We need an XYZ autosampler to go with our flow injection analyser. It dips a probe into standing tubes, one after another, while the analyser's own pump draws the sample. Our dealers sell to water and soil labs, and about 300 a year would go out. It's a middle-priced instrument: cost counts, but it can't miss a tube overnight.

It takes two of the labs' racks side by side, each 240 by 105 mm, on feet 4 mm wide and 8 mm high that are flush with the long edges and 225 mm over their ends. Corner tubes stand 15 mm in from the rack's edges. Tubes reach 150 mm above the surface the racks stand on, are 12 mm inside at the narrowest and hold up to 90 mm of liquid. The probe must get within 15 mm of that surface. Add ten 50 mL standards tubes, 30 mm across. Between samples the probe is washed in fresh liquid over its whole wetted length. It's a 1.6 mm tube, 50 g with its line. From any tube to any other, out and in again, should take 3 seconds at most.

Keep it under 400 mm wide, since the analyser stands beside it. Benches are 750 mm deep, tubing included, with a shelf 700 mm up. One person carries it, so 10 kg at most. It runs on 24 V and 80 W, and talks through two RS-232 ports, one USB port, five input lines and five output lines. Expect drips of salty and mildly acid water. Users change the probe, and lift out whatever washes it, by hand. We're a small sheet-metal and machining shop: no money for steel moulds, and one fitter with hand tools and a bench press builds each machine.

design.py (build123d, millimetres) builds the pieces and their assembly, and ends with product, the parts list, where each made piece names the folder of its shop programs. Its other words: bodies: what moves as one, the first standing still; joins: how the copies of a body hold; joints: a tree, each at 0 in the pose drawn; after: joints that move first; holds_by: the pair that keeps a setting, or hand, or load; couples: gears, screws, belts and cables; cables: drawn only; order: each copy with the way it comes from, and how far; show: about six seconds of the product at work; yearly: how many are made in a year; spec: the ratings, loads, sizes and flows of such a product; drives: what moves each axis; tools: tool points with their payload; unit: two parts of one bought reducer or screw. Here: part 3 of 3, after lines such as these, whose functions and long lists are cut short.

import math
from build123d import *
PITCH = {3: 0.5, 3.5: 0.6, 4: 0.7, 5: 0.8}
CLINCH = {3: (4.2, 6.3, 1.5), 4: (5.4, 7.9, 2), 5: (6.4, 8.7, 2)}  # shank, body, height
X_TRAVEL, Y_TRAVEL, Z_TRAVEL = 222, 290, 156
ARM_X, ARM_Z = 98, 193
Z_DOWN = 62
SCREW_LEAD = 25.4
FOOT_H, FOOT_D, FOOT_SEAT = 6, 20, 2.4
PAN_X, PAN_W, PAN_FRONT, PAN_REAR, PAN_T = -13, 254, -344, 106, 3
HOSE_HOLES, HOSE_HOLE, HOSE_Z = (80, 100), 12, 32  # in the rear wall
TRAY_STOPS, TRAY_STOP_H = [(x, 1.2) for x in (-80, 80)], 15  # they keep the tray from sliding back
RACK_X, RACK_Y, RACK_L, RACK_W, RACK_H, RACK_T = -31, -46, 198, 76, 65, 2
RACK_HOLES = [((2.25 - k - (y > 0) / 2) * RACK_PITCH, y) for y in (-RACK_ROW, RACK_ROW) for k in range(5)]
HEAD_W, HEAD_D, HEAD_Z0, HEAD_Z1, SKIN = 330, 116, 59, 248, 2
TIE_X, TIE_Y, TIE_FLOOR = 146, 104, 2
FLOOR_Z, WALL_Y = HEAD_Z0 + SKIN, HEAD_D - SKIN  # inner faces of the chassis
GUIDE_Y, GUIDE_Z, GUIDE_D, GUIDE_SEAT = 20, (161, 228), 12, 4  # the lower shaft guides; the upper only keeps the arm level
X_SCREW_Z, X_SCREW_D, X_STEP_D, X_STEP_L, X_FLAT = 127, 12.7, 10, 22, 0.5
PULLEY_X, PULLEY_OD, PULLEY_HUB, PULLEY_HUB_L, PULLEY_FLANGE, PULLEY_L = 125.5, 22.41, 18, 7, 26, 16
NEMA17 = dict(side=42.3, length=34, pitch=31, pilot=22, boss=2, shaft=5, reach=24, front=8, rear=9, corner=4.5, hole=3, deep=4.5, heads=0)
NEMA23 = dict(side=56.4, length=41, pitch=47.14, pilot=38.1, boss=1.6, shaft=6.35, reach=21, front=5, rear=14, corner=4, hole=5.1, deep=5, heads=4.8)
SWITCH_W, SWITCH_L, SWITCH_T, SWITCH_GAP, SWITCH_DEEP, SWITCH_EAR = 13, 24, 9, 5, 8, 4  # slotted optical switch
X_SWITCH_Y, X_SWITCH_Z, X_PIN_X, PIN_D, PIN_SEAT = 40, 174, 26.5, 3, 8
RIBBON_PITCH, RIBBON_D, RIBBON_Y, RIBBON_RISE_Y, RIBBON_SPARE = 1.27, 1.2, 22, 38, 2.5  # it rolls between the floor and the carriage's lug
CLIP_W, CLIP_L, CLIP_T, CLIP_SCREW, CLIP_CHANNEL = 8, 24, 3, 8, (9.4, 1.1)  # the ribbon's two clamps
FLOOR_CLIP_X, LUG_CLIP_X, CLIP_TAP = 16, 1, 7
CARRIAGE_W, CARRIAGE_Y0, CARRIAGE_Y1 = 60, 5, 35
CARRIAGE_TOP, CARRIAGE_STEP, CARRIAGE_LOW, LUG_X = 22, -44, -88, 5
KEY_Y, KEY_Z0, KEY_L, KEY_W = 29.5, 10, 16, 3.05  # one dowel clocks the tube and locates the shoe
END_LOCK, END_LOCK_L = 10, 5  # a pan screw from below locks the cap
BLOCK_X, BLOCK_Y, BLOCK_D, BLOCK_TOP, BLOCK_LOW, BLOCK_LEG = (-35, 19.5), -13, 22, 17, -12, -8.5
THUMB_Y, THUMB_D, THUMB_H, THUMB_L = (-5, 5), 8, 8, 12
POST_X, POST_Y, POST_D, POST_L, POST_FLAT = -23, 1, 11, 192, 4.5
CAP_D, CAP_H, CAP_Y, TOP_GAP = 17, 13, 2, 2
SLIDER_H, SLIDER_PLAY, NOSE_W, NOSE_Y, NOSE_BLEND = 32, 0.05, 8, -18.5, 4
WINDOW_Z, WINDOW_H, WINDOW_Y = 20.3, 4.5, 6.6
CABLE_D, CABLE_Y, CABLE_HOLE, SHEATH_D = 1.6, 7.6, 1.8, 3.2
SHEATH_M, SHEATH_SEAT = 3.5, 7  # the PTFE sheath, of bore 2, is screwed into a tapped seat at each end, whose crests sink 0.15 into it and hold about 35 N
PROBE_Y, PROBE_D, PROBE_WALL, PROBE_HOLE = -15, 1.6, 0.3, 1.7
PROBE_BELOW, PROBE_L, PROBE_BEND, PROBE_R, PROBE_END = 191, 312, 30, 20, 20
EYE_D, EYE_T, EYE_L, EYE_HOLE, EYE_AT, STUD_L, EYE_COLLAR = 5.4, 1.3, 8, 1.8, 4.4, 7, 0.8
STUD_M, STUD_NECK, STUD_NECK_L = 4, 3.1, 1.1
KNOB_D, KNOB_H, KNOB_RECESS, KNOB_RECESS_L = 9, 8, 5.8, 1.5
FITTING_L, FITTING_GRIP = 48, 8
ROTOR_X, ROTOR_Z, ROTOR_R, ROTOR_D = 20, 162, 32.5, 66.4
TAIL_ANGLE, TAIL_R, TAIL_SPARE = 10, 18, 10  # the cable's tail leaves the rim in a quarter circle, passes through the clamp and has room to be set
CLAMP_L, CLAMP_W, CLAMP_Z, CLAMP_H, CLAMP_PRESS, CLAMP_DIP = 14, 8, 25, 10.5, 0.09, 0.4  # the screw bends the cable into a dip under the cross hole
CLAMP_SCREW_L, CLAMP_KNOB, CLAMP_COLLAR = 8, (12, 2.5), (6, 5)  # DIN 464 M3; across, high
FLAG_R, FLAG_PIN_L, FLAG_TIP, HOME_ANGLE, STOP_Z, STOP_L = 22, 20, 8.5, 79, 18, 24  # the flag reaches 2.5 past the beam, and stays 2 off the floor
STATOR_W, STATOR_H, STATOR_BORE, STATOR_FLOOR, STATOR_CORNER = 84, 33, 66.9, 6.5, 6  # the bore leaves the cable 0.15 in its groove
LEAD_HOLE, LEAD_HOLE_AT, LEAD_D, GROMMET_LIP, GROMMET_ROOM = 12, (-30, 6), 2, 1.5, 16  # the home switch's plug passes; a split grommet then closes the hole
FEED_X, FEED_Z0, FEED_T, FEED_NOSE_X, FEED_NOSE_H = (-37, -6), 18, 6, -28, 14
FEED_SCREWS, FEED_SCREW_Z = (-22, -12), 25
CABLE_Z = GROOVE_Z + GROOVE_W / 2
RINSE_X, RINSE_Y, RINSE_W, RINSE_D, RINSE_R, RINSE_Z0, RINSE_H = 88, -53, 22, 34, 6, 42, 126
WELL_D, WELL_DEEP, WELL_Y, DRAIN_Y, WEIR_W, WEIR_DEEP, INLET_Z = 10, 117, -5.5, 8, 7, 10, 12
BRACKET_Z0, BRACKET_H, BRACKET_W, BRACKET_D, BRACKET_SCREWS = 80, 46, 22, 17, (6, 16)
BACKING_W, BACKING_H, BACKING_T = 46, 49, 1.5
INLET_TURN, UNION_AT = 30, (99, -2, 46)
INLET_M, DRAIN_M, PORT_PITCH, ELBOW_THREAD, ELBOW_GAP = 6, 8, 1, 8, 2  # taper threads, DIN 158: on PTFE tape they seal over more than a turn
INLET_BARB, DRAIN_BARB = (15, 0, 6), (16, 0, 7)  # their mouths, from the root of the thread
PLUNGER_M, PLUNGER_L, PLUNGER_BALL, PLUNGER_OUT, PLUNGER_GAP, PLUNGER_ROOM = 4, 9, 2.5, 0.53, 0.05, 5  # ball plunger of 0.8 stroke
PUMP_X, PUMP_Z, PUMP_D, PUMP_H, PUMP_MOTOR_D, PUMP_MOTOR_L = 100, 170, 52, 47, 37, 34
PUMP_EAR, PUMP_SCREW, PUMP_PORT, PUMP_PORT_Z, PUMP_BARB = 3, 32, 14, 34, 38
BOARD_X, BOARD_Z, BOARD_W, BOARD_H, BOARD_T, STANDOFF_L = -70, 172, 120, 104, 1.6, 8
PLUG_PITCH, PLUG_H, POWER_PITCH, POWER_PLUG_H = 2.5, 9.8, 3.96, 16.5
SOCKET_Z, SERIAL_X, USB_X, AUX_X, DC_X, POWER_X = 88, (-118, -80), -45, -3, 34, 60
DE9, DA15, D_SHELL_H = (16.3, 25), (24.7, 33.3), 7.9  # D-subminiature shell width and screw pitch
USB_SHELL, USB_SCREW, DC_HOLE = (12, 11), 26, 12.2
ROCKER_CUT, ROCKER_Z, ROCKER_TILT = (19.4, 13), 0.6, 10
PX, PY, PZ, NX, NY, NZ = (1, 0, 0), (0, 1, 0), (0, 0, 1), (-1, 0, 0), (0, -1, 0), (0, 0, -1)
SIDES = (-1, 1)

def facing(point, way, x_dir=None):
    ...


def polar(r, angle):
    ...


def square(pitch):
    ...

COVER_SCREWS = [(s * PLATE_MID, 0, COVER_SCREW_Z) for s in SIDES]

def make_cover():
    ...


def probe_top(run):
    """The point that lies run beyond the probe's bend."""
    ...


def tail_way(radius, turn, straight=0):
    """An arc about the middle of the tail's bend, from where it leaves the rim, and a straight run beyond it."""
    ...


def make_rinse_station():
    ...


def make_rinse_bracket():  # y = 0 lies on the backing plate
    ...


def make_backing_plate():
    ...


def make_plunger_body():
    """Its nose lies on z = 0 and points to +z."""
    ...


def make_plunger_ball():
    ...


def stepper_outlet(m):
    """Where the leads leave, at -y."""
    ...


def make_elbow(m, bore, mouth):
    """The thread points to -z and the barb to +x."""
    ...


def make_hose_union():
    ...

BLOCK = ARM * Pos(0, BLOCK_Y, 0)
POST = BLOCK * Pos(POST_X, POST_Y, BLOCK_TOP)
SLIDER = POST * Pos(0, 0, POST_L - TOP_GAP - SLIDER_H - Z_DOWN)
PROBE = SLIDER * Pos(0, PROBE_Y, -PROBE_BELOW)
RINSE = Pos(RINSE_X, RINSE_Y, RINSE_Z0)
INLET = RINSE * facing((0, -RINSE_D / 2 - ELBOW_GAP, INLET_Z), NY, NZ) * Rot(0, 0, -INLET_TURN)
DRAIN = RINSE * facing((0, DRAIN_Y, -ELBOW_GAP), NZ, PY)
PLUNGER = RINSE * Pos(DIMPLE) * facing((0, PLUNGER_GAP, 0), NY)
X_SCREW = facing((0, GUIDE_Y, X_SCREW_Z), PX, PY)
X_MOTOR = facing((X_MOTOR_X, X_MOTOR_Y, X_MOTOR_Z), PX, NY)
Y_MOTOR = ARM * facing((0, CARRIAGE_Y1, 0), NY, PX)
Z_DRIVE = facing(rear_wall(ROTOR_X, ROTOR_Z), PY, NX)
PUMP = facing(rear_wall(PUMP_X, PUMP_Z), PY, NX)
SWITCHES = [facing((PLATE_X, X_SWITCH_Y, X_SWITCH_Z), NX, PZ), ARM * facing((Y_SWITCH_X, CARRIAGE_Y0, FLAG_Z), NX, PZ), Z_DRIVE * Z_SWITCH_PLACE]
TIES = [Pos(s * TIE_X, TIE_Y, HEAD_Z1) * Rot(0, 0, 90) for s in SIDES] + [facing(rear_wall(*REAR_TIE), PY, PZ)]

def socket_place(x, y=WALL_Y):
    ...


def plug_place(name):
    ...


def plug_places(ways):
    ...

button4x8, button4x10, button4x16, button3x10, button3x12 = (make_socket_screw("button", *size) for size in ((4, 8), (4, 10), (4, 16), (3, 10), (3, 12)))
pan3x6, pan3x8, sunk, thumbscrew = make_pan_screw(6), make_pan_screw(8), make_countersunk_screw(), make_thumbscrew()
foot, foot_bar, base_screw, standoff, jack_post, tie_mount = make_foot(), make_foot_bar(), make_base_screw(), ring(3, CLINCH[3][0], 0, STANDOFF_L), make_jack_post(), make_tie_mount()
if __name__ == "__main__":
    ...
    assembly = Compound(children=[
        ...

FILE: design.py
        *[Z_DRIVE * facing((x, STATOR_W / 2 + FEED_T, FEED_SCREW_Z), PY) * thumbscrew for x in FEED_SCREWS],  # Thumbscrew
        Location() * make_cover(),  # Cover-1
        *[facing(p, NY) * sunk for p in COVER_SCREWS],  # Countersunk screw
        *[tie * tie_mount for tie in TIES],  # Tie mount
        *[tie * Pos(0, 0, TIE_FLOOR) * pan3x8 for tie in TIES],  # Pan screw M3x8
        Pos(RINSE_X, 0, BRACKET_Z0) * make_backing_plate(),  # Backing plate-1
        Pos(RINSE_X, -BACKING_T, BRACKET_Z0) * make_rinse_bracket(),  # Rinse bracket-1
        *[facing((RINSE_X, SKIN, BRACKET_Z0 + z), PY) * button3x12 for z in BRACKET_SCREWS],  # Rinse bracket screw
        RINSE * make_rinse_station(),  # Rinse station-1
        PLUNGER * make_plunger_body(),  # Plunger body-1
        PLUNGER * make_plunger_ball(),  # Plunger ball-1
        INLET * make_elbow(INLET_M, 2.6, INLET_BARB),  # Inlet elbow-1
        DRAIN * make_elbow(DRAIN_M, 4.4, DRAIN_BARB),  # Drain elbow-1
        facing(UNION_AT, PY, (1, 0, 1)) * make_hose_union(),  # Hose union-1
    ])


# ======== The product
def copies(name, first, last=None):
    """Copies first to last of a piece, or its first so many."""
    return [f"{name}-{k}" for k in (range(first, last + 1) if last else range(1, first + 1))]


def made(name, material, finish, **more):
    return {name: {"folder": name.lower().replace(" ", "_"), "material": material, "finish": finish, **more}}


def bought(what, material, finish, grams, **more):
    return {"bought": what, "material": material, "finish": finish, "grams": grams, **more}


def thread(male, m, start, end, pitch=None):
    return {"male": male, "d": m, "pitch": pitch or PITCH[m], "from": list(start), "to": list(end)}


def put(what, way=None, travel=40, **more):
    return {"put": [what] if isinstance(what, str) else what, **({"from": way, "travel": travel} if way else {}), **more}


def group(name, *steps):
    return {"group": name, "steps": list(steps)}


def spot(place, x=0, y=0, z=0):
    return [round(v, 2) for v in (place * Pos(x, y, z)).position]


def run(body, radius, *corners):
    """Points and headings of a cable that is laid through the corners with bends of that radius."""
    p = [Vector(*c) for c in corners]
    ways = [(b - a).normalized() for a, b in zip(p, p[1:])]
    marks = [(p[0], ways[0])]
    for corner, a, b in zip(p[1:], ways, ways[1:]):
        back = radius * math.tan(math.radians(a.get_angle(b)) / 2)
        marks += [(corner - a * back, a), (corner + b * back, b)]
    marks.append((p[-1], ways[-1]))
    marks = [m for m, before in zip(marks, [None] + marks) if not before or (m[0] - before[0]).length > 0.3]
    return [[body, [round(v, 2) for v in at], [round(v, 3) for v in way]] for at, way in marks]


def cable(d, finish, *runs):
    return {"d": d, "finish": finish, "through": [mark for some in runs for mark in some]}


def lead(name, d, finish, level, *corners, aside=0):
    """A lead that leaves its plug on the board forward, as far as y = level; aside picks one of two pins."""
    pitch, high = (POWER_PITCH, POWER_PLUG_H) if name == "POWER" else (PLUG_PITCH, PLUG_H)
    x, y, z = spot(plug_place(name), aside * pitch / 2, z=high)
    return cable(d, finish, run("frame", 3.3 * d, (x, y, z), (x, level, z), *[(x if a is None else a, level if b is None else b, z if c is None else c) for a, b, c in corners]))


def on_rotor(body, at, heading):
    """A point of the drive cable in the plane of the rotor's groove, as seen from behind."""
    along, up = polar(1, heading)
    return [body, spot(Z_DRIVE, *at, CABLE_Z), [round(-along, 3), 0, round(up, 3)]]


def ribbon_core(k):
    """One of the ribbon's seven cores: along the floor, under the shield, through one clamp and round a rolling loop into the other; three go to the Y switch and four to the Y motor."""
    e, y, floor, high = RIBBON_PITCH * k, RIBBON_Y + RIBBON_PITCH * k, FLOOR_Z + RIBBON_D / 2, ARM_Z + CARRIAGE_LOW - RIBBON_D / 2
    x, _, z = start = spot(plug_place("RIBBON"), k * PLUG_PITCH, z=PLUG_H)
    clamp = LUG_CLIP_X - CLIP_W / 2
    # The loop, of radius 21.4, is 180 long from where it leaves the floor at home; at the far end its crest stays 5 from the end plate
    fixed = run("frame", 4, start, (x, 86 - e, z), (x, 86 - e, floor), (50 - e, 86 - e, floor), (50 - e, y, floor), (clamp - RIBBON_SPARE, y, floor))
    back, rise, level = RIBBON_RISE_Y, ARM_X + 14 - e, 160 - e
    if k < 0:
        end, side = spot(SWITCHES[1], e + 2 * RIBBON_PITCH, SWITCH_L, 2), ARM_X + 0.5 - CARRIAGE_W / 2 - e
        last = (side, back, level), (side, back, end[2]), end
    else:
        end = spot(Y_MOTOR, e - 1.5 * RIBBON_PITCH, *stepper_outlet(NEMA17)[1:])
        last = (end[0], back, level), (end[0], end[1], level), end
    return cable(RIBBON_D, "#7f92b5 plastic", fixed, run("carriage", 4, (ARM_X + clamp, y, high), (rise, y, high), (rise, back, high), (rise, back, level), *last))


GREY, WHITE, TAN, BLACK = "#c9cac6 paint", "#f4f3ee plastic", "#c4ad98 plastic", "black plastic"
SHEET, BAR, ACETAL = "aluminium 5052-H32", "aluminium 6061-T6", "acetal (POM)"
X_MOTOR_NAME, MOTOR_NAME = "NEMA stepper motor 23, 56 x 41, D shaft 6.35, 0.55 N m", "NEMA stepper motor 17, 42 x 34, D shaft 5, 0.26 N m"
X_SCREW_NAME = "lead screw 12.7, lead 25.4, PTFE-coated, with flanged polymer nut"
Y_MOTOR_NAME = "lead screw stepper motor 17 x 34, 0.26 N m, bearings locked for 200 N of thrust, screw 9.5, lead 25.4, PTFE-coated, with keyed polymer nut"
PLUNGER_NAME = "ball plunger M4 x 9, slot, stainless, 4 to 9 N"
PUMP_NAME, DC_NAME = "peristaltic pump with gear motor 24 V 0.3 A, 100 rpm", "DC supply socket for plug 5.5 x 2.5, neck M12, two tags, 24 V 5 A"
SWITCH_NAME = "snap-in rocker switch 21 x 15, 1-pole, 24 V 10 A"
X_MOTOR_PARTS, Z_MOTOR_PARTS = ([f"{motor} {part}-1" for part in ("caps", "stator", "shaft")] for motor in ("X motor", "Motor"))
Y_MOTOR_PARTS = ["Y motor caps-1", "Y motor stator-1", "Y lead screw-1", "Y nut-1"]
PLUG_COPIES = ["Power plug-1"] + [copy for ways in (2, 3, 4, 7, 12) for copy in copies(f"Plug {ways}-way", len(plug_places(ways)))]
X_HOME = X_TRAVEL / 2 - ARM_X
RINSE_AT = {"x": round(ARM_X + POST_X - RINSE_X, 1), "y": round(BLOCK_Y + POST_Y + PROBE_Y - RINSE_Y - WELL_Y, 1)}

SHEATH_LOOP = [*[["block", spot(POST, 0, CABLE_Y, POST_L + CAP_H + up), PZ] for up in (-SHEATH_SEAT, 2)],
               ["block", [92, 25, 481], [0.34, 0.53, 0.78]], ["block", [133, 163, 578], [0.16, 0.94, 0.29]], ["carriage", [148, 290, 566], [0.05, 0.79, -0.61]],
               ["frame", [128, 326, 458], [-0.34, -0.23, -0.91]], ["frame", [61, 152, 271], [-0.19, -0.52, -0.83]],
               *[["frame", spot(Z_DRIVE, -ROTOR_R, STATOR_W / 2 + FEED_NOSE_H + up, CABLE_Z), NZ] for up in (2, -SHEATH_SEAT)]]
ON_ROTOR = [*[on_rotor("frame" if angle < 330 else "z rotor", polar(ROTOR_R, angle), angle + 90) for angle in (*range(180, 360, 30), 360 + TAIL_ANGLE)],
            *[on_rotor("z rotor", tuple(tail_way(TAIL_R, turn, straight) @ 1)[:2], TAIL_ANGLE + turn + 90) for turn, straight in ((45, 0), (90, 0), (90, CLAMP_L + TAIL_SPARE / 2))]]
INLET_END, DRAIN_END = spot(INLET, *INLET_BARB), spot(DRAIN, *DRAIN_BARB)
X_MOTOR_OUTLET, Z_LEAD = spot(X_MOTOR * Rot(0, 0, 180) * Pos(0, -1.5), *stepper_outlet(NEMA23)), spot(Z_DRIVE, *LEAD_HOLE_AT)
PUMP_OUT = spot(PUMP, PUMP_PORT, -PUMP_BARB, PUMP_PORT_Z)
SUPPLY_X, WASTE_X = (PAN_X + x for x in HOSE_HOLES[::-1])

product = {
    "name": "XYZ laboratory autosampler, two racks",
    "yearly": 300,
    "pieces": {
        **made("Base pan", SHEET, GREY), **made("Foot bar", "stainless steel 304", "stainless steel"), **made("Tray", "ABS", "#dcdfe8 plastic"),
        **made("Standards rack", "ABS", "#dcdfe8 plastic"), **made("Rack shelf", "ABS", "#dcdfe8 plastic"),
        **made("Chassis", SHEET, GREY), **made("Cover", SHEET, GREY), **made("Splash shield", "steel DC01", "black paint"),
        **made("Drive end plate", BAR, "black anodised"), **made("Far end plate", BAR, "black anodised"), **made("Bearing cap", BAR, "aluminium"),
        **made("Guide shaft", "stainless steel 303", "ground steel"), **made("Motor bracket", SHEET, "aluminium"),
        **made("Carriage", BAR, "black anodised"), **made("Face plate", SHEET, GREY),
        **made("Arm tube", BAR, "#d3d4cf paint"), **made("Side rail", ACETAL, WHITE), **made("End cap", ACETAL, WHITE), **made("Guide shoe", ACETAL, BLACK),

        **made("Nut tab", ACETAL, BLACK), **made("Y block", ACETAL, WHITE), **made("Screw sleeve", "PPSU", TAN),
        **made("Home flag", ACETAL, BLACK), **made("Guide plate", ACETAL, WHITE),
        **made("Post", "PPSU", TAN), **made("Post cap", ACETAL, WHITE), **made("Slider", ACETAL, WHITE),
        **made("Probe clamp", "PPSU", TAN, threads=[thread(True, STUD_M, (0, 0, STUD_NECK_L), (0, 0, STUD_L))]),
        **made("Clamp nut", "PPSU", "#bfa182 plastic", threads=[thread(False, STUD_M, (0, 0, KNOB_RECESS_L), (0, 0, KNOB_H))]),
        **made("Probe", "stainless steel 316", "stainless steel"),
        **made("Rotor", ACETAL, WHITE), **made("Cable clamp", BAR, "aluminium"), **made("Stator", ACETAL, WHITE), **made("Guide block", ACETAL, WHITE),
        **made("Rinse station", "PP", "#e6dacf plastic"), **made("Rinse bracket", ACETAL, WHITE), **made("Backing plate", SHEET, GREY),
        **made("Main board", "FR4", "green"),
        **{f"Clinch nut M{m}": {"bought": f"CLINCH M{m}"} for m in CLINCH},
        **{name: {"bought": what, "finish": "stainless steel"} for name, what in {
            "Button screw M4x8": "ISO7380 M4x8", "Button screw M4x10": "ISO7380 M4x10", "Shield screw": "ISO7380 M4x16", "Rinse bracket screw": "ISO7380 M3x12",
            "Switch screw": "ISO4762 M3x10", "Stator screw": "ISO7380 M3x10", "Y motor screw": "ISO4762 M3x30", "X nut screw": "ISO4762 M4x12",
            "X motor screw": "ISO4762 M4x16", "Lock nut": "ISO10511 M4", "Shaft screw": "ISO4762 M5x16",
            "Y switch screw": "ISO4762 M3x8", "Shoe screw": "ISO4762 M3x30", "Arm clamp screw": "ISO4762 M4x30", "Key pin": f"ISO2338 {PIN_D}x{KEY_L}",
            "Pan screw M3x6": "ISO7045 M3x6", "Pan screw M3x8": "ISO7045 M3x8", "Post screw": "ISO7045 M3x20", "Ribbon screw": "ISO7045 M3x8",
            "End cap screw": f"ISO7045 M3x{END_LOCK_L}", "Set screw M3x6": "ISO4026 M3x6", "Set screw M4": "ISO4026 M4x4",
            "Standoff": f"STANDOFF M3x{STANDOFF_L}", "Bearing outer ring": "BEARING 608", "Bearing inner ring": "BEARING 608"}.items()},
        **{name: bought(f"grooved pin 3 x {length}, ISO 8740, stainless", "stainless steel 303", "stainless steel", grams) for name, length, grams in (("Flag pin", FLAG_PIN_L, 1.1), ("Stop pin", STOP_L, 1.3))},
        "Tray stop": bought("hexagon standoff M4 x 15, female-female, 7 across flats, brass", "brass", "nickel", 4.2, threads=[thread(False, 4, (0, 0, z), (0, 0, TRAY_STOP_H / 2)) for z in (0, TRAY_STOP_H)]),
        "Base screw": bought("socket cap screw M5 x 10 with captive washer, ISO 10644", "stainless steel 304", "stainless steel", 3.7, threads=[thread(True, 5, (0, 0, -1), (0, 0, -10))]),
        "Plunger body": bought(PLUNGER_NAME, "stainless steel 303", "stainless steel", 0.67, threads=[thread(True, PLUNGER_M, (0, 0, -PLUNGER_L), (0, 0, 0))]),
        "Plunger ball": bought(PLUNGER_NAME, "stainless steel 420", "stainless steel", 0.064),
        "Ribbon clamp": bought("flat cable clamp 24 x 8 for ribbon of 7 ways, two screw holes M3", "PA66", WHITE, 0.5),
        "Foot bar screw": bought("countersunk screw ISO 7046 M4 x 10, cross recess", "stainless steel 304", "stainless steel", 1.3, threads=[thread(True, 4, (0, 0, -2.2), (0, 0, -10))]),
        "Countersunk screw": bought("countersunk screw ISO 7046 M3 x 8, cross recess", "stainless steel 304", "stainless steel", 0.5, threads=[thread(True, 3, (0, 0, -1.3), (0, 0, -8))]),
        "Thumbscrew": bought("knurled thumb screw M3 x 12, PVDF", "PVDF", "#efe9dc plastic", 0.8, threads=[thread(True, 3, (0, 0, 0), (0, 0, -THUMB_L))]),
        "Clamp screw": bought("knurled thumb screw M3 x 8, with collar, head 12 x 7.5", "stainless steel 303", "stainless steel", 3.6, threads=[thread(True, 3, (0, 0, 0), (0, 0, -CLAMP_SCREW_L))]),
        "Jack post": bought("hexagon jack post M3 x 6 for D-subminiature sockets", "brass", "nickel", 0.9, threads=[thread(True, 3, (0, 0, 0), (0, 0, -6))]),
        "Foot": bought("rubber foot 20 x 6, screw hole M4, 9 kg", "rubber", "black rubber", 2),
        "Hose grommet": bought("rubber grommet for a 12 mm hole, 12 x 8, 3 mm panel", "rubber", "black rubber", 1, flexible=True),
        "Lead grommet": bought("split rubber grommet for a 12 mm hole, 12 x 2, 2 mm panel", "rubber", "black rubber", 0.9, flexible=True),
        "Tie mount": bought("cable tie mount 20 x 14, screw hole M3", "PA6", "#c9bd55 plastic", 0.8),
        "Guide bush": bought("flanged plain bush 12 x 14 x 15, flange 20, plastic", "filled pa6 with solid lubricant", "dark grey plastic", 1.1),
        "End bush": bought("flanged plain bush 6 x 8 x 8, flange 12, plastic", "filled pa6 with solid lubricant", "dark grey plastic", 0.3),
        # The lead screws come with their journals and the flat cut to order, and the Y nut with the pocket for its tab
        "X lead screw": bought(X_SCREW_NAME, "stainless steel 303", "blackened steel", 255), "X nut": bought(X_SCREW_NAME, "acetal", BLACK, 11),
        "Y lead screw": bought(Y_MOTOR_NAME, "stainless steel 303", "blackened steel", 175), "Y nut": bought(Y_MOTOR_NAME, "acetal", BLACK, 6),
        **{name: bought(f"timing pulley GT2, 36 teeth, 6 mm belt, bore {d}", "aluminium 6061", "aluminium", 12.5, threads=[thread(False, 4, (d / 2, 0, PULLEY_HUB_L / 2), (PULLEY_HUB / 2, 0, PULLEY_HUB_L / 2))])
           for name, d in (("Screw pulley", X_STEP_D), ("Motor pulley", NEMA23["shaft"]))},
        "Belt": bought("timing belt round-tooth 2 mm, 6 wide, endless, 200 long, 100 teeth", "rubber", "black rubber", 1.5, flexible=True),
        "X motor caps": bought(X_MOTOR_NAME, "die-cast aluminium", "aluminium", 106), "X motor stator": bought(X_MOTOR_NAME, "laminated steel", "black paint", 338),
        "X motor shaft": bought(X_MOTOR_NAME, "stainless steel 303", "ground steel", 6),
        **{name: bought(what, "die-cast aluminium", "aluminium", 53, threads=[thread(False, 3, (x, y, 0), (x, y, -NEMA17["deep"])) for x, y in square(NEMA17["pitch"])])
           for name, what in (("Y motor caps", Y_MOTOR_NAME), ("Motor caps", MOTOR_NAME))},
        "Y motor stator": bought(Y_MOTOR_NAME, "laminated steel", "black paint", 163),
        "Motor stator": bought(MOTOR_NAME, "laminated steel", "black paint", 163), "Motor shaft": bought(MOTOR_NAME, "stainless steel 303", "ground steel", 4),
        # The pump's tube is inside the unit; the user's rinse supply goes on its free barb
        "Pump housing": bought(PUMP_NAME, "PP", "dark grey plastic", 270), "Pump rotor": bought(PUMP_NAME, "acetal", WHITE, 15),
        "Home switch": bought("slotted optical sensor, gap 5, 5 V 20 mA, with lead", "PBT", BLACK, 4),
        **{name: bought(f"barbed elbow, taper thread M{m} x 1, for hose of {bore} bore, PP", "PP", WHITE, grams, threads=[{**thread(True, m, (0, 0, 0), (0, 0, -ELBOW_THREAD), PORT_PITCH), "taper": "1:16"}])
           for name, m, bore, grams in (("Inlet elbow", INLET_M, 3.2, 0.7), ("Drain elbow", DRAIN_M, 4.8, 1.2))},
        "Hose union": bought("winged barbed union for hose of 3.2 bore, PP", "PP", WHITE, 0.4),
        "Probe fitting": bought("luer union for tube 1.6, with ferrule", "PP", "#d9dad6 plastic", 2),
        **{name: bought(f"D-subminiature socket, {ways} ways, solder cups", "steel", "nickel", grams, threads=[thread(False, 3, (s * size[1] / 2, 0, 0), (s * size[1] / 2, 0, -4)) for s in SIDES])
           for name, size, ways, grams in (("Serial socket", DE9, 9, 7), ("Auxiliary socket", DA15, 15, 10))},
        "USB socket": bought("USB type B panel socket", "PVC", BLACK, 9, threads=[thread(False, 3, (s * USB_SCREW / 2, 0, 0), (s * USB_SCREW / 2, 0, -5)) for s in SIDES]),
        "DC socket": bought(DC_NAME, "pa6, glass-filled", BLACK, 2.6, threads=[thread(True, 12, (0, 0, -14), (0, 0, 0), 1)]),
        "DC socket nut": bought("panel nut M12 x 1", "brass", "nickel", 2.1, threads=[thread(False, 12, (0, 0, -4.3), (0, 0, 0), 1)]),
        "Power switch": bought(SWITCH_NAME, "pa66", BLACK, 3), "Power rocker": bought(SWITCH_NAME, "pa66", BLACK, 1),
        **{f"Plug {ways}-way": bought(f"keyed header and plug, pitch 2.5, {ways} ways, 3 A", "PA66", WHITE, 0.3 * ways) for ways in (2, 3, 4, 7, 12)},
        "Power plug": bought("latching header and plug, pitch 3.96, 2 ways, 10 A", "PA66", WHITE, 1.2),
    },
    "bodies": {
        "frame": ["Base pan-1"],
        "carriage": ["Carriage-1", "X nut-1", *copies("X nut screw", 2), *copies("Guide bush", 2), "Guide shoe-1", *copies("Shoe screw", 2), "Key pin-1", "Flag pin-1",
                     *Y_MOTOR_PARTS[:2], *copies("Y motor screw", 4), "Face plate-1", *copies("Countersunk screw", 2), "Home switch-2", *copies("Y switch screw", 2),
                     "Ribbon clamp-2", *copies("Ribbon screw", 3, 4), "Arm tube-1", *copies("Arm clamp screw", 2), *copies("Side rail", 2), "End cap-1", "End bush-1", "End cap screw-1"],
        "block": ["Y block-1", "Y nut-1", "Nut tab-1", *copies("Screw sleeve", 2), *copies("Thumbscrew", 2), "Home flag-1", *copies("Set screw M3x6", 2), "Guide plate-1", "Pan screw M3x8-1",
                  "Post screw-1", "Post-1", "Post cap-1"],
        "slider": ["Slider-1", *copies("Probe clamp", 2), *copies("Clamp nut", 2), "Probe-1", "Probe fitting-1"],
        "x screw": ["X lead screw-1", "Screw pulley-1", "Set screw M4-1", *copies("Bearing inner ring", 2)],
        "x motor": ["X motor shaft-1", "Motor pulley-1", "Set screw M4-2"],
        "y screw": ["Y lead screw-1"],
        "z rotor": ["Rotor-1", "Motor shaft-1", "Set screw M3x6-3", "Flag pin-2", "Cable clamp-1", "Clamp screw-1"],
        "pump rotor": ["Pump rotor-1"],
        "rocker": ["Power rocker-1"],
        "detent ball": ["Plunger ball-1"],
    },
    "joins": [
        *[[nut, sheet, "press"] for sheet, nuts in (("Base pan-1", copies("Clinch nut M4", 4)), ("Splash shield-1", copies("Clinch nut M4", 7, 10)), ("Motor bracket-1", copies("Clinch nut M4", 11, 12)),
                                                    ("Chassis-1", copies("Clinch nut M4", 5, 6) + copies("Clinch nut M3", 5) + copies("Clinch nut M5", 4) + copies("Standoff", 4))) for nut in nuts],
        ["Tray-1", "Base pan-1", "rests"], ["Standards rack-1", "Tray-1", "rests"],  # the rack stands in its seat
        ["Rack shelf-1", "Standards rack-1", "glue"],  # solvent-welded
        ["Rinse station-1", "Rinse bracket-1", "rests"],
        *[[plug, "Main board-1", "solder"] for plug in PLUG_COPIES],  # only the header is soldered; its plug pulls off
        ["Power switch-1", "Chassis-1", "snap"], *[[grommet, "Base pan-1", "snap"] for grommet in copies("Hose grommet", 2)], ["Lead grommet-1", "Chassis-1", "snap"],
        ["Bearing outer ring-1", "Far end plate-1", "press"],  # the other outer ring floats in the bearing cap
        *[[ring_copy, "X lead screw-1", "press"] for ring_copy in copies("Bearing inner ring", 2)],
        *[[bush, "Carriage-1", "press"] for bush in copies("Guide bush", 2)], ["Flag pin-1", "Carriage-1", "press"], ["Key pin-1", "Carriage-1", "press"],
        ["Arm tube-1", "Carriage-1", "clamp"],
        ["End cap-1", "Arm tube-1", "press"], ["End bush-1", "End cap-1", "press"],
        ["Nut tab-1", "Y nut-1", "press"], ["Post cap-1", "Post-1", "press"],
        ["Flag pin-2", "Rotor-1", "press"], ["Cable clamp-1", "Rotor-1", "press"], ["Stop pin-1", "Stator-1", "press"],
        ["Probe fitting-1", "Probe-1", "crimp"],  # a ferrule that the fitting's nut squeezes on the probe
        # Set screws and the plunger take threadlocker in metal and a locking patch in acetal, as does the rotor's clamp screw; the arm's clamp screws are tightened to 0.7 N m
    ],
    "joints": [
        # X moves with the probe up
        {"name": "x", "type": "slide", "on": "frame", "moves": "carriage", "at": [ARM_X, GUIDE_Y, GUIDE_Z[0]], "axis": NX, "range": [-X_HOME, X_TRAVEL - X_HOME], "after": {"z": -Z_DOWN}},
        {"name": "y", "type": "slide", "on": "carriage", "moves": "block", "at": spot(BLOCK), "axis": NY, "range": [0, Y_TRAVEL]},
        {"name": "z", "type": "slide", "on": "block", "moves": "slider", "at": spot(SLIDER, z=SLIDER_H / 2), "axis": NZ, "range": [-Z_DOWN - TOP_GAP / 2, Z_TRAVEL - Z_DOWN]},
        {"name": "x screw", "type": "hinge", "on": "frame", "moves": "x screw", "at": spot(X_SCREW), "axis": PX},
        {"name": "x motor", "type": "hinge", "on": "frame", "moves": "x motor", "at": spot(X_MOTOR), "axis": PX},
        {"name": "y screw", "type": "hinge", "on": "carriage", "moves": "y screw", "at": spot(Y_MOTOR), "axis": PY},
        {"name": "z rotor", "type": "hinge", "on": "frame", "moves": "z rotor", "at": spot(Z_DRIVE), "axis": PY},
        {"name": "pump", "type": "hinge", "on": "frame", "moves": "pump rotor", "at": spot(PUMP, z=PUMP_PORT_Z), "axis": PY},
        {"name": "power", "type": "hinge", "on": "frame", "moves": "rocker", "at": spot(socket_place(POWER_X, HEAD_D), z=ROCKER_Z), "axis": PZ, "range": [0, 2 * ROCKER_TILT], "holds_by": ["Power rocker-1", "Power switch-1"]},
        {"name": "detent", "type": "slide", "on": "frame", "moves": "detent ball", "at": spot(PLUNGER), "axis": PY, "range": [0, PLUNGER_OUT]},
    ],
    "couples": [
        {"follows": "x screw", "drive": "x", "ratio": 360 / SCREW_LEAD, "between": ["X lead screw-1", "X nut-1"], "unit": True},
        {"follows": "x motor", "drive": "x screw", "between": ["Motor pulley-1", "Screw pulley-1"], "belt": "Belt-1"},
        {"follows": "y screw", "drive": "y", "ratio": 360 / SCREW_LEAD, "between": ["Y lead screw-1", "Y nut-1"], "unit": True},
        {"follows": "z rotor", "drive": "z", "ratio": -math.degrees(1 / ROTOR_R), "cable": True},
    ],
    # Rated: a third of the holding torque through a screw of 60 % efficiency; half of it through the cable at 80 %. Peak: the stall torque at the drivers' current.
    # Z lifts with that force; downward, the cable's free length above the slider bows at 1.8 N at full depth, which spares the probe
    "drives": [
        {"joint": "x", "by": ["X motor stator-1", "X motor shaft-1"], "rated": 27, "peak": 57, "speed": 370},
        {"joint": "y", "by": ["Y motor stator-1", "Y lead screw-1"], "rated": 13, "peak": 28, "speed": 340},
        {"joint": "z", "by": ["Motor stator-1", "Motor shaft-1"], "rated": 3.2, "peak": 4.7, "speed": 430},
        {"joint": "pump", "by": ["Pump housing-1", "Pump rotor-1"], "rated": 0.15, "peak": 0.3, "speed": 600},
    ],
    "tools": [{"on": "Probe-1", "at": spot(PROBE), "payload_kg": 0.05}],  # an estimate for the sample line and its liquid
    # Rails: +24 V from an external supply of 5 A, through DC socket, power switch (it cuts every drive), a time-lag 4 A fuse in clips, Q1, which blocks a reversed supply,
    # and Q2, which charges the rail's 500 uF at 2 A; +5 V, 0.5 A from the board's converter.
    # X motor, 2 A peak a phase: driver U3, plug X_MOTOR.  Y motor, 1.35 A: driver U4, plug RIBBON.  Z motor, 1.35 A: driver U5, plug Z_MOTOR.  Pump, 0.3 A: Q3, plug PUMP.
    # The controller halves each driver's current while its axis stands, and stops on the drivers' fault line.
    # Home switches, 5 V 20 mA: inputs of the controller U2, by plugs X_HOME, RIBBON and Z_HOME.  No brakes, encoders or fans.
    # Two RS-232 ports: U6, plugs COM1 and COM2.  USB: U7, plug USB.  Five inputs to U2 and five outputs from U8: plug AUX, whose outputs and 24 V pin each have a resettable fuse of 0.2 A.
    "cables": [
        cable(SHEATH_D, WHITE, SHEATH_LOOP),
        cable(CABLE_D, TAN, [["slider", spot(SLIDER, 0, CABLE_Y, WINDOW_Z - 4), PZ], ["slider", spot(SLIDER, 0, CABLE_Y, SLIDER_H), PZ], ["block", spot(POST, 0, CABLE_Y, POST_L), PZ]], SHEATH_LOOP, ON_ROTOR),
        lead("X_MOTOR", 3, BLACK, 78, (66, None, None), (66, None, 63.5), (*X_MOTOR_OUTLET[:2], 63.5), X_MOTOR_OUTLET),
        lead("Z_MOTOR", 3, BLACK, 84, (None, None, 196), (-8, None, 196), (-8, None, 124), (ROTOR_X, 84.5, 124), (ROTOR_X, 84.5, 139.5)),
        *[lead("PUMP", 1.5, finish, 86 + s, (None, None, 238 + s), (PUMP_X + 2 * s, None, 238 + s), (PUMP_X + 2 * s, None, PUMP_Z + PUMP_MOTOR_D / 2), aside=s)
          for s, finish in zip(SIDES, ("red plastic", BLACK))],
        lead("X_HOME", 2, "grey plastic", 88, (None, None, 241), (128, None, 241), (128, None, 138), (138, 71, 138), (140, 71, X_SWITCH_Z), (140, X_SWITCH_Y + SWITCH_L, X_SWITCH_Z)),
        lead("Z_HOME", LEAD_D, "grey plastic", 88, (None, None, 202), (-60, 92, 202), (Z_LEAD[0], 92, 202), (Z_LEAD[0], 92, Z_LEAD[2]), spot(Z_DRIVE, *LEAD_HOLE_AT, STATOR_FLOOR + 2),
             *[spot(SWITCHES[2], 0, SWITCH_L + beyond, 2) for beyond in (5.5, 0)]),
        lead("COM1", 2.5, "grey plastic", 84, (SERIAL_X[0], None, SOCKET_Z), (SERIAL_X[0], WALL_Y - 10, SOCKET_Z)),
        lead("COM2", 2.5, "grey plastic", 84, (SERIAL_X[1], None, SOCKET_Z), (SERIAL_X[1], WALL_Y - 10, SOCKET_Z)),
        lead("USB", 2.5, BLACK, 84, (USB_X, None, SOCKET_Z), (USB_X, WALL_Y - 18, SOCKET_Z)),
        lead("AUX", 3.5, "grey plastic", 78, (AUX_X, None, SOCKET_Z), (AUX_X, WALL_Y - 10, SOCKET_Z)),
        lead("POWER", 2, "red plastic", 77.5, (POWER_X, None, SOCKET_Z + 12), (POWER_X, None, SOCKET_Z), (POWER_X, HEAD_D - 20, SOCKET_Z), aside=-1),
        lead("POWER", 2, BLACK, 80, (DC_X - 3, None, SOCKET_Z), (DC_X - 3, HEAD_D - 18.5, SOCKET_Z), aside=1),
        cable(2, "red plastic", run("frame", 7, (DC_X + 3, HEAD_D - 18.5, SOCKET_Z), (DC_X + 3, 86, SOCKET_Z), (POWER_X - 7, 86, SOCKET_Z), (POWER_X - 7, HEAD_D - 20, SOCKET_Z))),
        *[ribbon_core(k) for k in range(-3, 4)],
        cable(4.8, "#dfe0dc plastic", run("frame", 15, PUMP_OUT, (SUPPLY_X, PUMP_OUT[1], FOOT_H + HOSE_Z), (SUPPLY_X, 70, FOOT_H + HOSE_Z), (UNION_AT[0], 35, UNION_AT[2]), (UNION_AT[0], UNION_AT[1] + 6, UNION_AT[2]))),
        cable(4.8, "#dfe0dc plastic", [["frame", [UNION_AT[0], UNION_AT[1] - 6, UNION_AT[2]], NY], ["frame", [92, -38, 24], [-0.5, -0.85, -0.1]], ["frame", [75, -60, 26], [-0.2, -0.97, 0.1]], ["frame", INLET_END, [0.5, 0, 0.87]]]),
        cable(6.4, "#dfe0dc plastic", run("frame", 20, DRAIN_END, (DRAIN_END[0], -24, DRAIN_END[2]), (82, -4, 42), (WASTE_X, 60, FOOT_H + HOSE_Z), (WASTE_X, 150, FOOT_H + HOSE_Z))),
    ],
    "order": [
        put("Base pan-1"), put(["Clinch nut M4-1", "Clinch nut M4-3"], PZ, 60),
        *[put(nut, path=[[0, 0, 15], [-s * 40, 0, 0], [0, 0, 45]]) for nut, s in zip(("Clinch nut M4-2", "Clinch nut M4-4"), SIDES)],  # pressed under the flanges, on a horn anvil
        put(copies("Foot bar", 2), NZ, 15), put(copies("Foot bar screw", 4), NZ, 20),
        put(copies("Foot", 4), NZ, 15), put(copies("Button screw M4x8", 4), NZ, 25),
        put(copies("Hose grommet", 2), PY, 15),  # each is pinched flat to go in, and springs open in its hole
        put(copies("Tray stop", 2), PZ, 20), put(copies("Button screw M4x10", 2), NZ, 20),
        group("head",
              put("Chassis-1"), put(copies("Clinch nut M5", 4), PZ, 15), put(copies("Clinch nut M3", 2), NZ, 15), put(["Clinch nut M3-3", *copies("Clinch nut M4", 5, 6)], NY, 15),
              put(copies("Clinch nut M3", 4, 5), NZ, 15), put(copies("Standoff", 4), PY, 15),
              put([*copies("Serial socket", 2), "Auxiliary socket-1", "USB socket-1"], NY, 30), put(copies("Jack post", 6), PY, 15), put(copies("Pan screw M3x6", 5, 6), PY, 15),
              put("DC socket-1", PY, 30), put(["Power switch-1", "Power rocker-1"], PY, 30), put("DC socket nut-1", NY, 30),
              put(["Pump housing-1", "Pump rotor-1"], PY, 50), put(copies("Button screw M4x8", 5, 6), PY, 60),
              put(Z_MOTOR_PARTS, NY, 40), put("Stator-1", PY, 40), put(copies("Stator screw", 4), PY, 45),
              # The switch's plug goes in through stator and wall; the split grommet is then laid round its lead and pushed in from inside
              put("Home switch-3", PY, 40), put(copies("Switch screw", 3, 4), PY, 45), put("Lead grommet-1", NY, 15), put("Stop pin-1", PZ, 28),
              group("rotor", put("Rotor-1"), put("Flag pin-2", NY, 20), put("Cable clamp-1", PY, 15)), put("@rotor", PY, 40), put("Set screw M3x6-3", NX, 50),
              group("board", put("Main board-1"), put(PLUG_COPIES, NY, 20)), put("@board", NY, 40), put(copies("Pan screw M3x6", 4), NY, 25),
              group("x motor",
                    put("Motor bracket-1"), put(copies("Clinch nut M4", 11, 12), PZ, 8),
                    put(X_MOTOR_PARTS, NX, 35), put(copies("X motor screw", 4), NX, 60), put(copies("Lock nut", 4), PX, 15), put("Motor pulley-1", PX, 25), put("Set screw M4-2", NY, 40)),
              put("@x motor", path=[[0, -45, 0], [0, 0, 12], [0, -85, 0]]), put(copies("Button screw M4x8", 7, 8), NZ, 15),
              put("Ribbon clamp-1", PZ, 15), put(copies("Ribbon screw", 2), PZ, 15),
              group("x axis",
                    put("Carriage-1"), put("Guide bush-1", NX, 20), put("Guide bush-2", PX, 20), put("Flag pin-1", PY, 15), put("Key pin-1", PZ, 20),
                    put("Guide shoe-1", PZ, 15), put(copies("Shoe screw", 2), PZ, 35), put("Home switch-2", NX, 20), put(copies("Y switch screw", 2), NX, 20),
                    group("arm", put("Arm tube-1"), put(copies("Side rail", 2), PY, 360)), put("@arm", NY, 40), put(copies("Arm clamp screw", 2), PZ, 35),
                    put(Y_MOTOR_PARTS, PY, 370), put(copies("Y motor screw", 4), NY, 40), put("Face plate-1", NY, 350), put(copies("Countersunk screw", 2), NY, 15),
                    group("end cap", put("End cap-1"), put("End bush-1", PY, 15)), put("@end cap", NY, 30), put("End cap screw-1", NZ, 15), put("Nut tab-1", PZ, 15),
                    put("Ribbon clamp-2", NZ, 15), put(copies("Ribbon screw", 3, 4), NZ, 15),
                    put(["X lead screw-1", "X nut-1"], PX, 260), put(copies("X nut screw", 2), PX, 60), put("Screw pulley-1", PX, 35), put("Set screw M4-1", PY, 20),
                    put(copies("Guide shaft", 2), PX, 290),
                    put(["Bearing inner ring-1", "Bearing outer ring-1"], NX, 15), put(["Bearing inner ring-2", "Bearing outer ring-2"], PX, 15),
                    put("Far end plate-1", NX, 20),
                    group("drive end", put("Drive end plate-1"), put("Home switch-1", NX, 15), put(copies("Switch screw", 2), NX, 20)), put("@drive end", PX, 30),
                    put(copies("Shaft screw", 2), NX, 25), put(copies("Shaft screw", 3, 4), PX, 25)),
              put("@x axis", path=[[0, 0, 0.5], [0, -130, 0]]), put(copies("Button screw M4x10", 3, 6), NZ, 20), put(copies("Button screw M4x10", 7, 10), PY, 20),
              # With the motor's bracket slid forward, the endless belt goes in through the end plate's window and over both pulleys; the bracket is slid back to tighten it
              put("Belt-1", in_place="threaded"), put("Bearing cap-1", PX, 25), put(copies("Button screw M4x10", 11, 12), PX, 20),
              group("shield", put("Splash shield-1"), put(copies("Clinch nut M4", 7, 8), PX, 15), put(copies("Clinch nut M4", 9, 10), NX, 15)), put("@shield", PZ, 190),
              put(copies("Shield screw", 2), NX, 25), put(copies("Shield screw", 3, 4), PX, 25),
              group("cover", put("Cover-1"), put("Backing plate-1", NY, 15), put("Rinse bracket-1", NY, 15), put(copies("Rinse bracket screw", 2), PY, 20),
                    group("rinse", put("Rinse station-1"), put("Inlet elbow-1", NY, 15), put("Drain elbow-1", NZ, 15)), put("@rinse", PZ, 90),
                    put(["Plunger body-1", "Plunger ball-1"], PY, 15)),
              put("@cover", path=[[0, -200, 0], [0, 0, -1.2], [0, -270, 0]]), put(copies("Countersunk screw", 3, 4), NY, 15),
              put(copies("Tie mount", 2), PZ, 10), put(copies("Pan screw M3x8", 2, 3), PZ, 15), put("Tie mount-3", PY, 10), put("Pan screw M3x8-4", PY, 15)),
        put("Tray-1", PZ, 50), put("Hose union-1", PZ, 30),  # the union hangs in its two hoses
        # The base screws are tightened with the machine upright and its rear over the bench's edge, once the probe meets the corner tubes
        put("@head", PZ, 40), put(copies("Base screw", 4), NZ, 65),
        group("standards", put("Standards rack-1"), put("Rack shelf-1", NZ, 30)), put("@standards", path=[[0, 0, 30], [0, -100, 0]]),
        group("z unit",
              put("Y block-1"), put("Home flag-1", PY, 15), put("Set screw M3x6-1", NZ, 15), put("Post-1", PZ, 25), put("Guide plate-1", NZ, 10), put(["Pan screw M3x8-1", "Post screw-1"], NZ, 30),
              put("Set screw M3x6-2", NY, 15), put("Slider-1", PZ, 115), put("Post cap-1", PZ, 15), put(copies("Probe clamp", 2), NY, 15), put(copies("Clamp nut", 2), NY, 15)),
        put("@z unit", NY, 360), put(copies("Screw sleeve", 2), PZ, 15), put(copies("Thumbscrew", 2), PZ, 20),
        # The sheath is screwed into the cap, and the guide block onto its other end; the cable is fed onto the rotor and through the clamp, and the top gap is set
        put("Guide block-1", PZ, 20), put(copies("Thumbscrew", 3, 4), PZ, 25), put("Clamp screw-1", PY, 20),
        group("probe", put("Probe-1"), put("Probe fitting-1", [*polar(1, 90 - PROBE_BEND)[:1], 0, polar(1, PROBE_BEND)[0]], 15)), put("@probe", PZ, 310),
    ],
    "show": [
        {"move": {"z": -Z_DOWN}, "seconds": 0.4},
        {"move": {"x": 170, "y": 260}, "seconds": 0.9}, {"move": {"z": 85}, "seconds": 0.5}, {"move": {"z": -Z_DOWN}, "seconds": 0.5},
        {"move": RINSE_AT, "seconds": 0.9}, {"move": {"z": 50, "pump": 180}, "seconds": 0.4}, {"move": {"z": -Z_DOWN, "pump": 360}, "seconds": 0.4},
        {"move": {"x": ARM_X + POST_X - RACK_X - RACK_HOLES[3][0], "y": BLOCK_Y + POST_Y + PROBE_Y - RACK_Y - RACK_HOLES[3][1]}, "seconds": 0.6},
        {"move": {"z": 85}, "seconds": 0.5}, {"move": {"z": -Z_DOWN}, "seconds": 0.5}, {"move": {"x": 0, "y": 0}, "seconds": 0.6}, {"move": {"z": 0}, "seconds": 0.3},
    ],
    "spec": {"size": [390, 508, None], "grams": 8900, "volts": 24, "watts": 80,
             "flows": [{"of": "water", "bar": 0, "in": spot(INLET * Pos(INLET_BARB), -1), "out": spot(DRAIN * Pos(DRAIN_BARB), -1), "bore": 2},
                       {"of": "water", "bar": 0, "in": spot(PROBE, z=2), "out": spot(PROBE, *probe_top(PROBE_END - FITTING_GRIP + FITTING_L - 2)), "bore": 0.8}]},
}
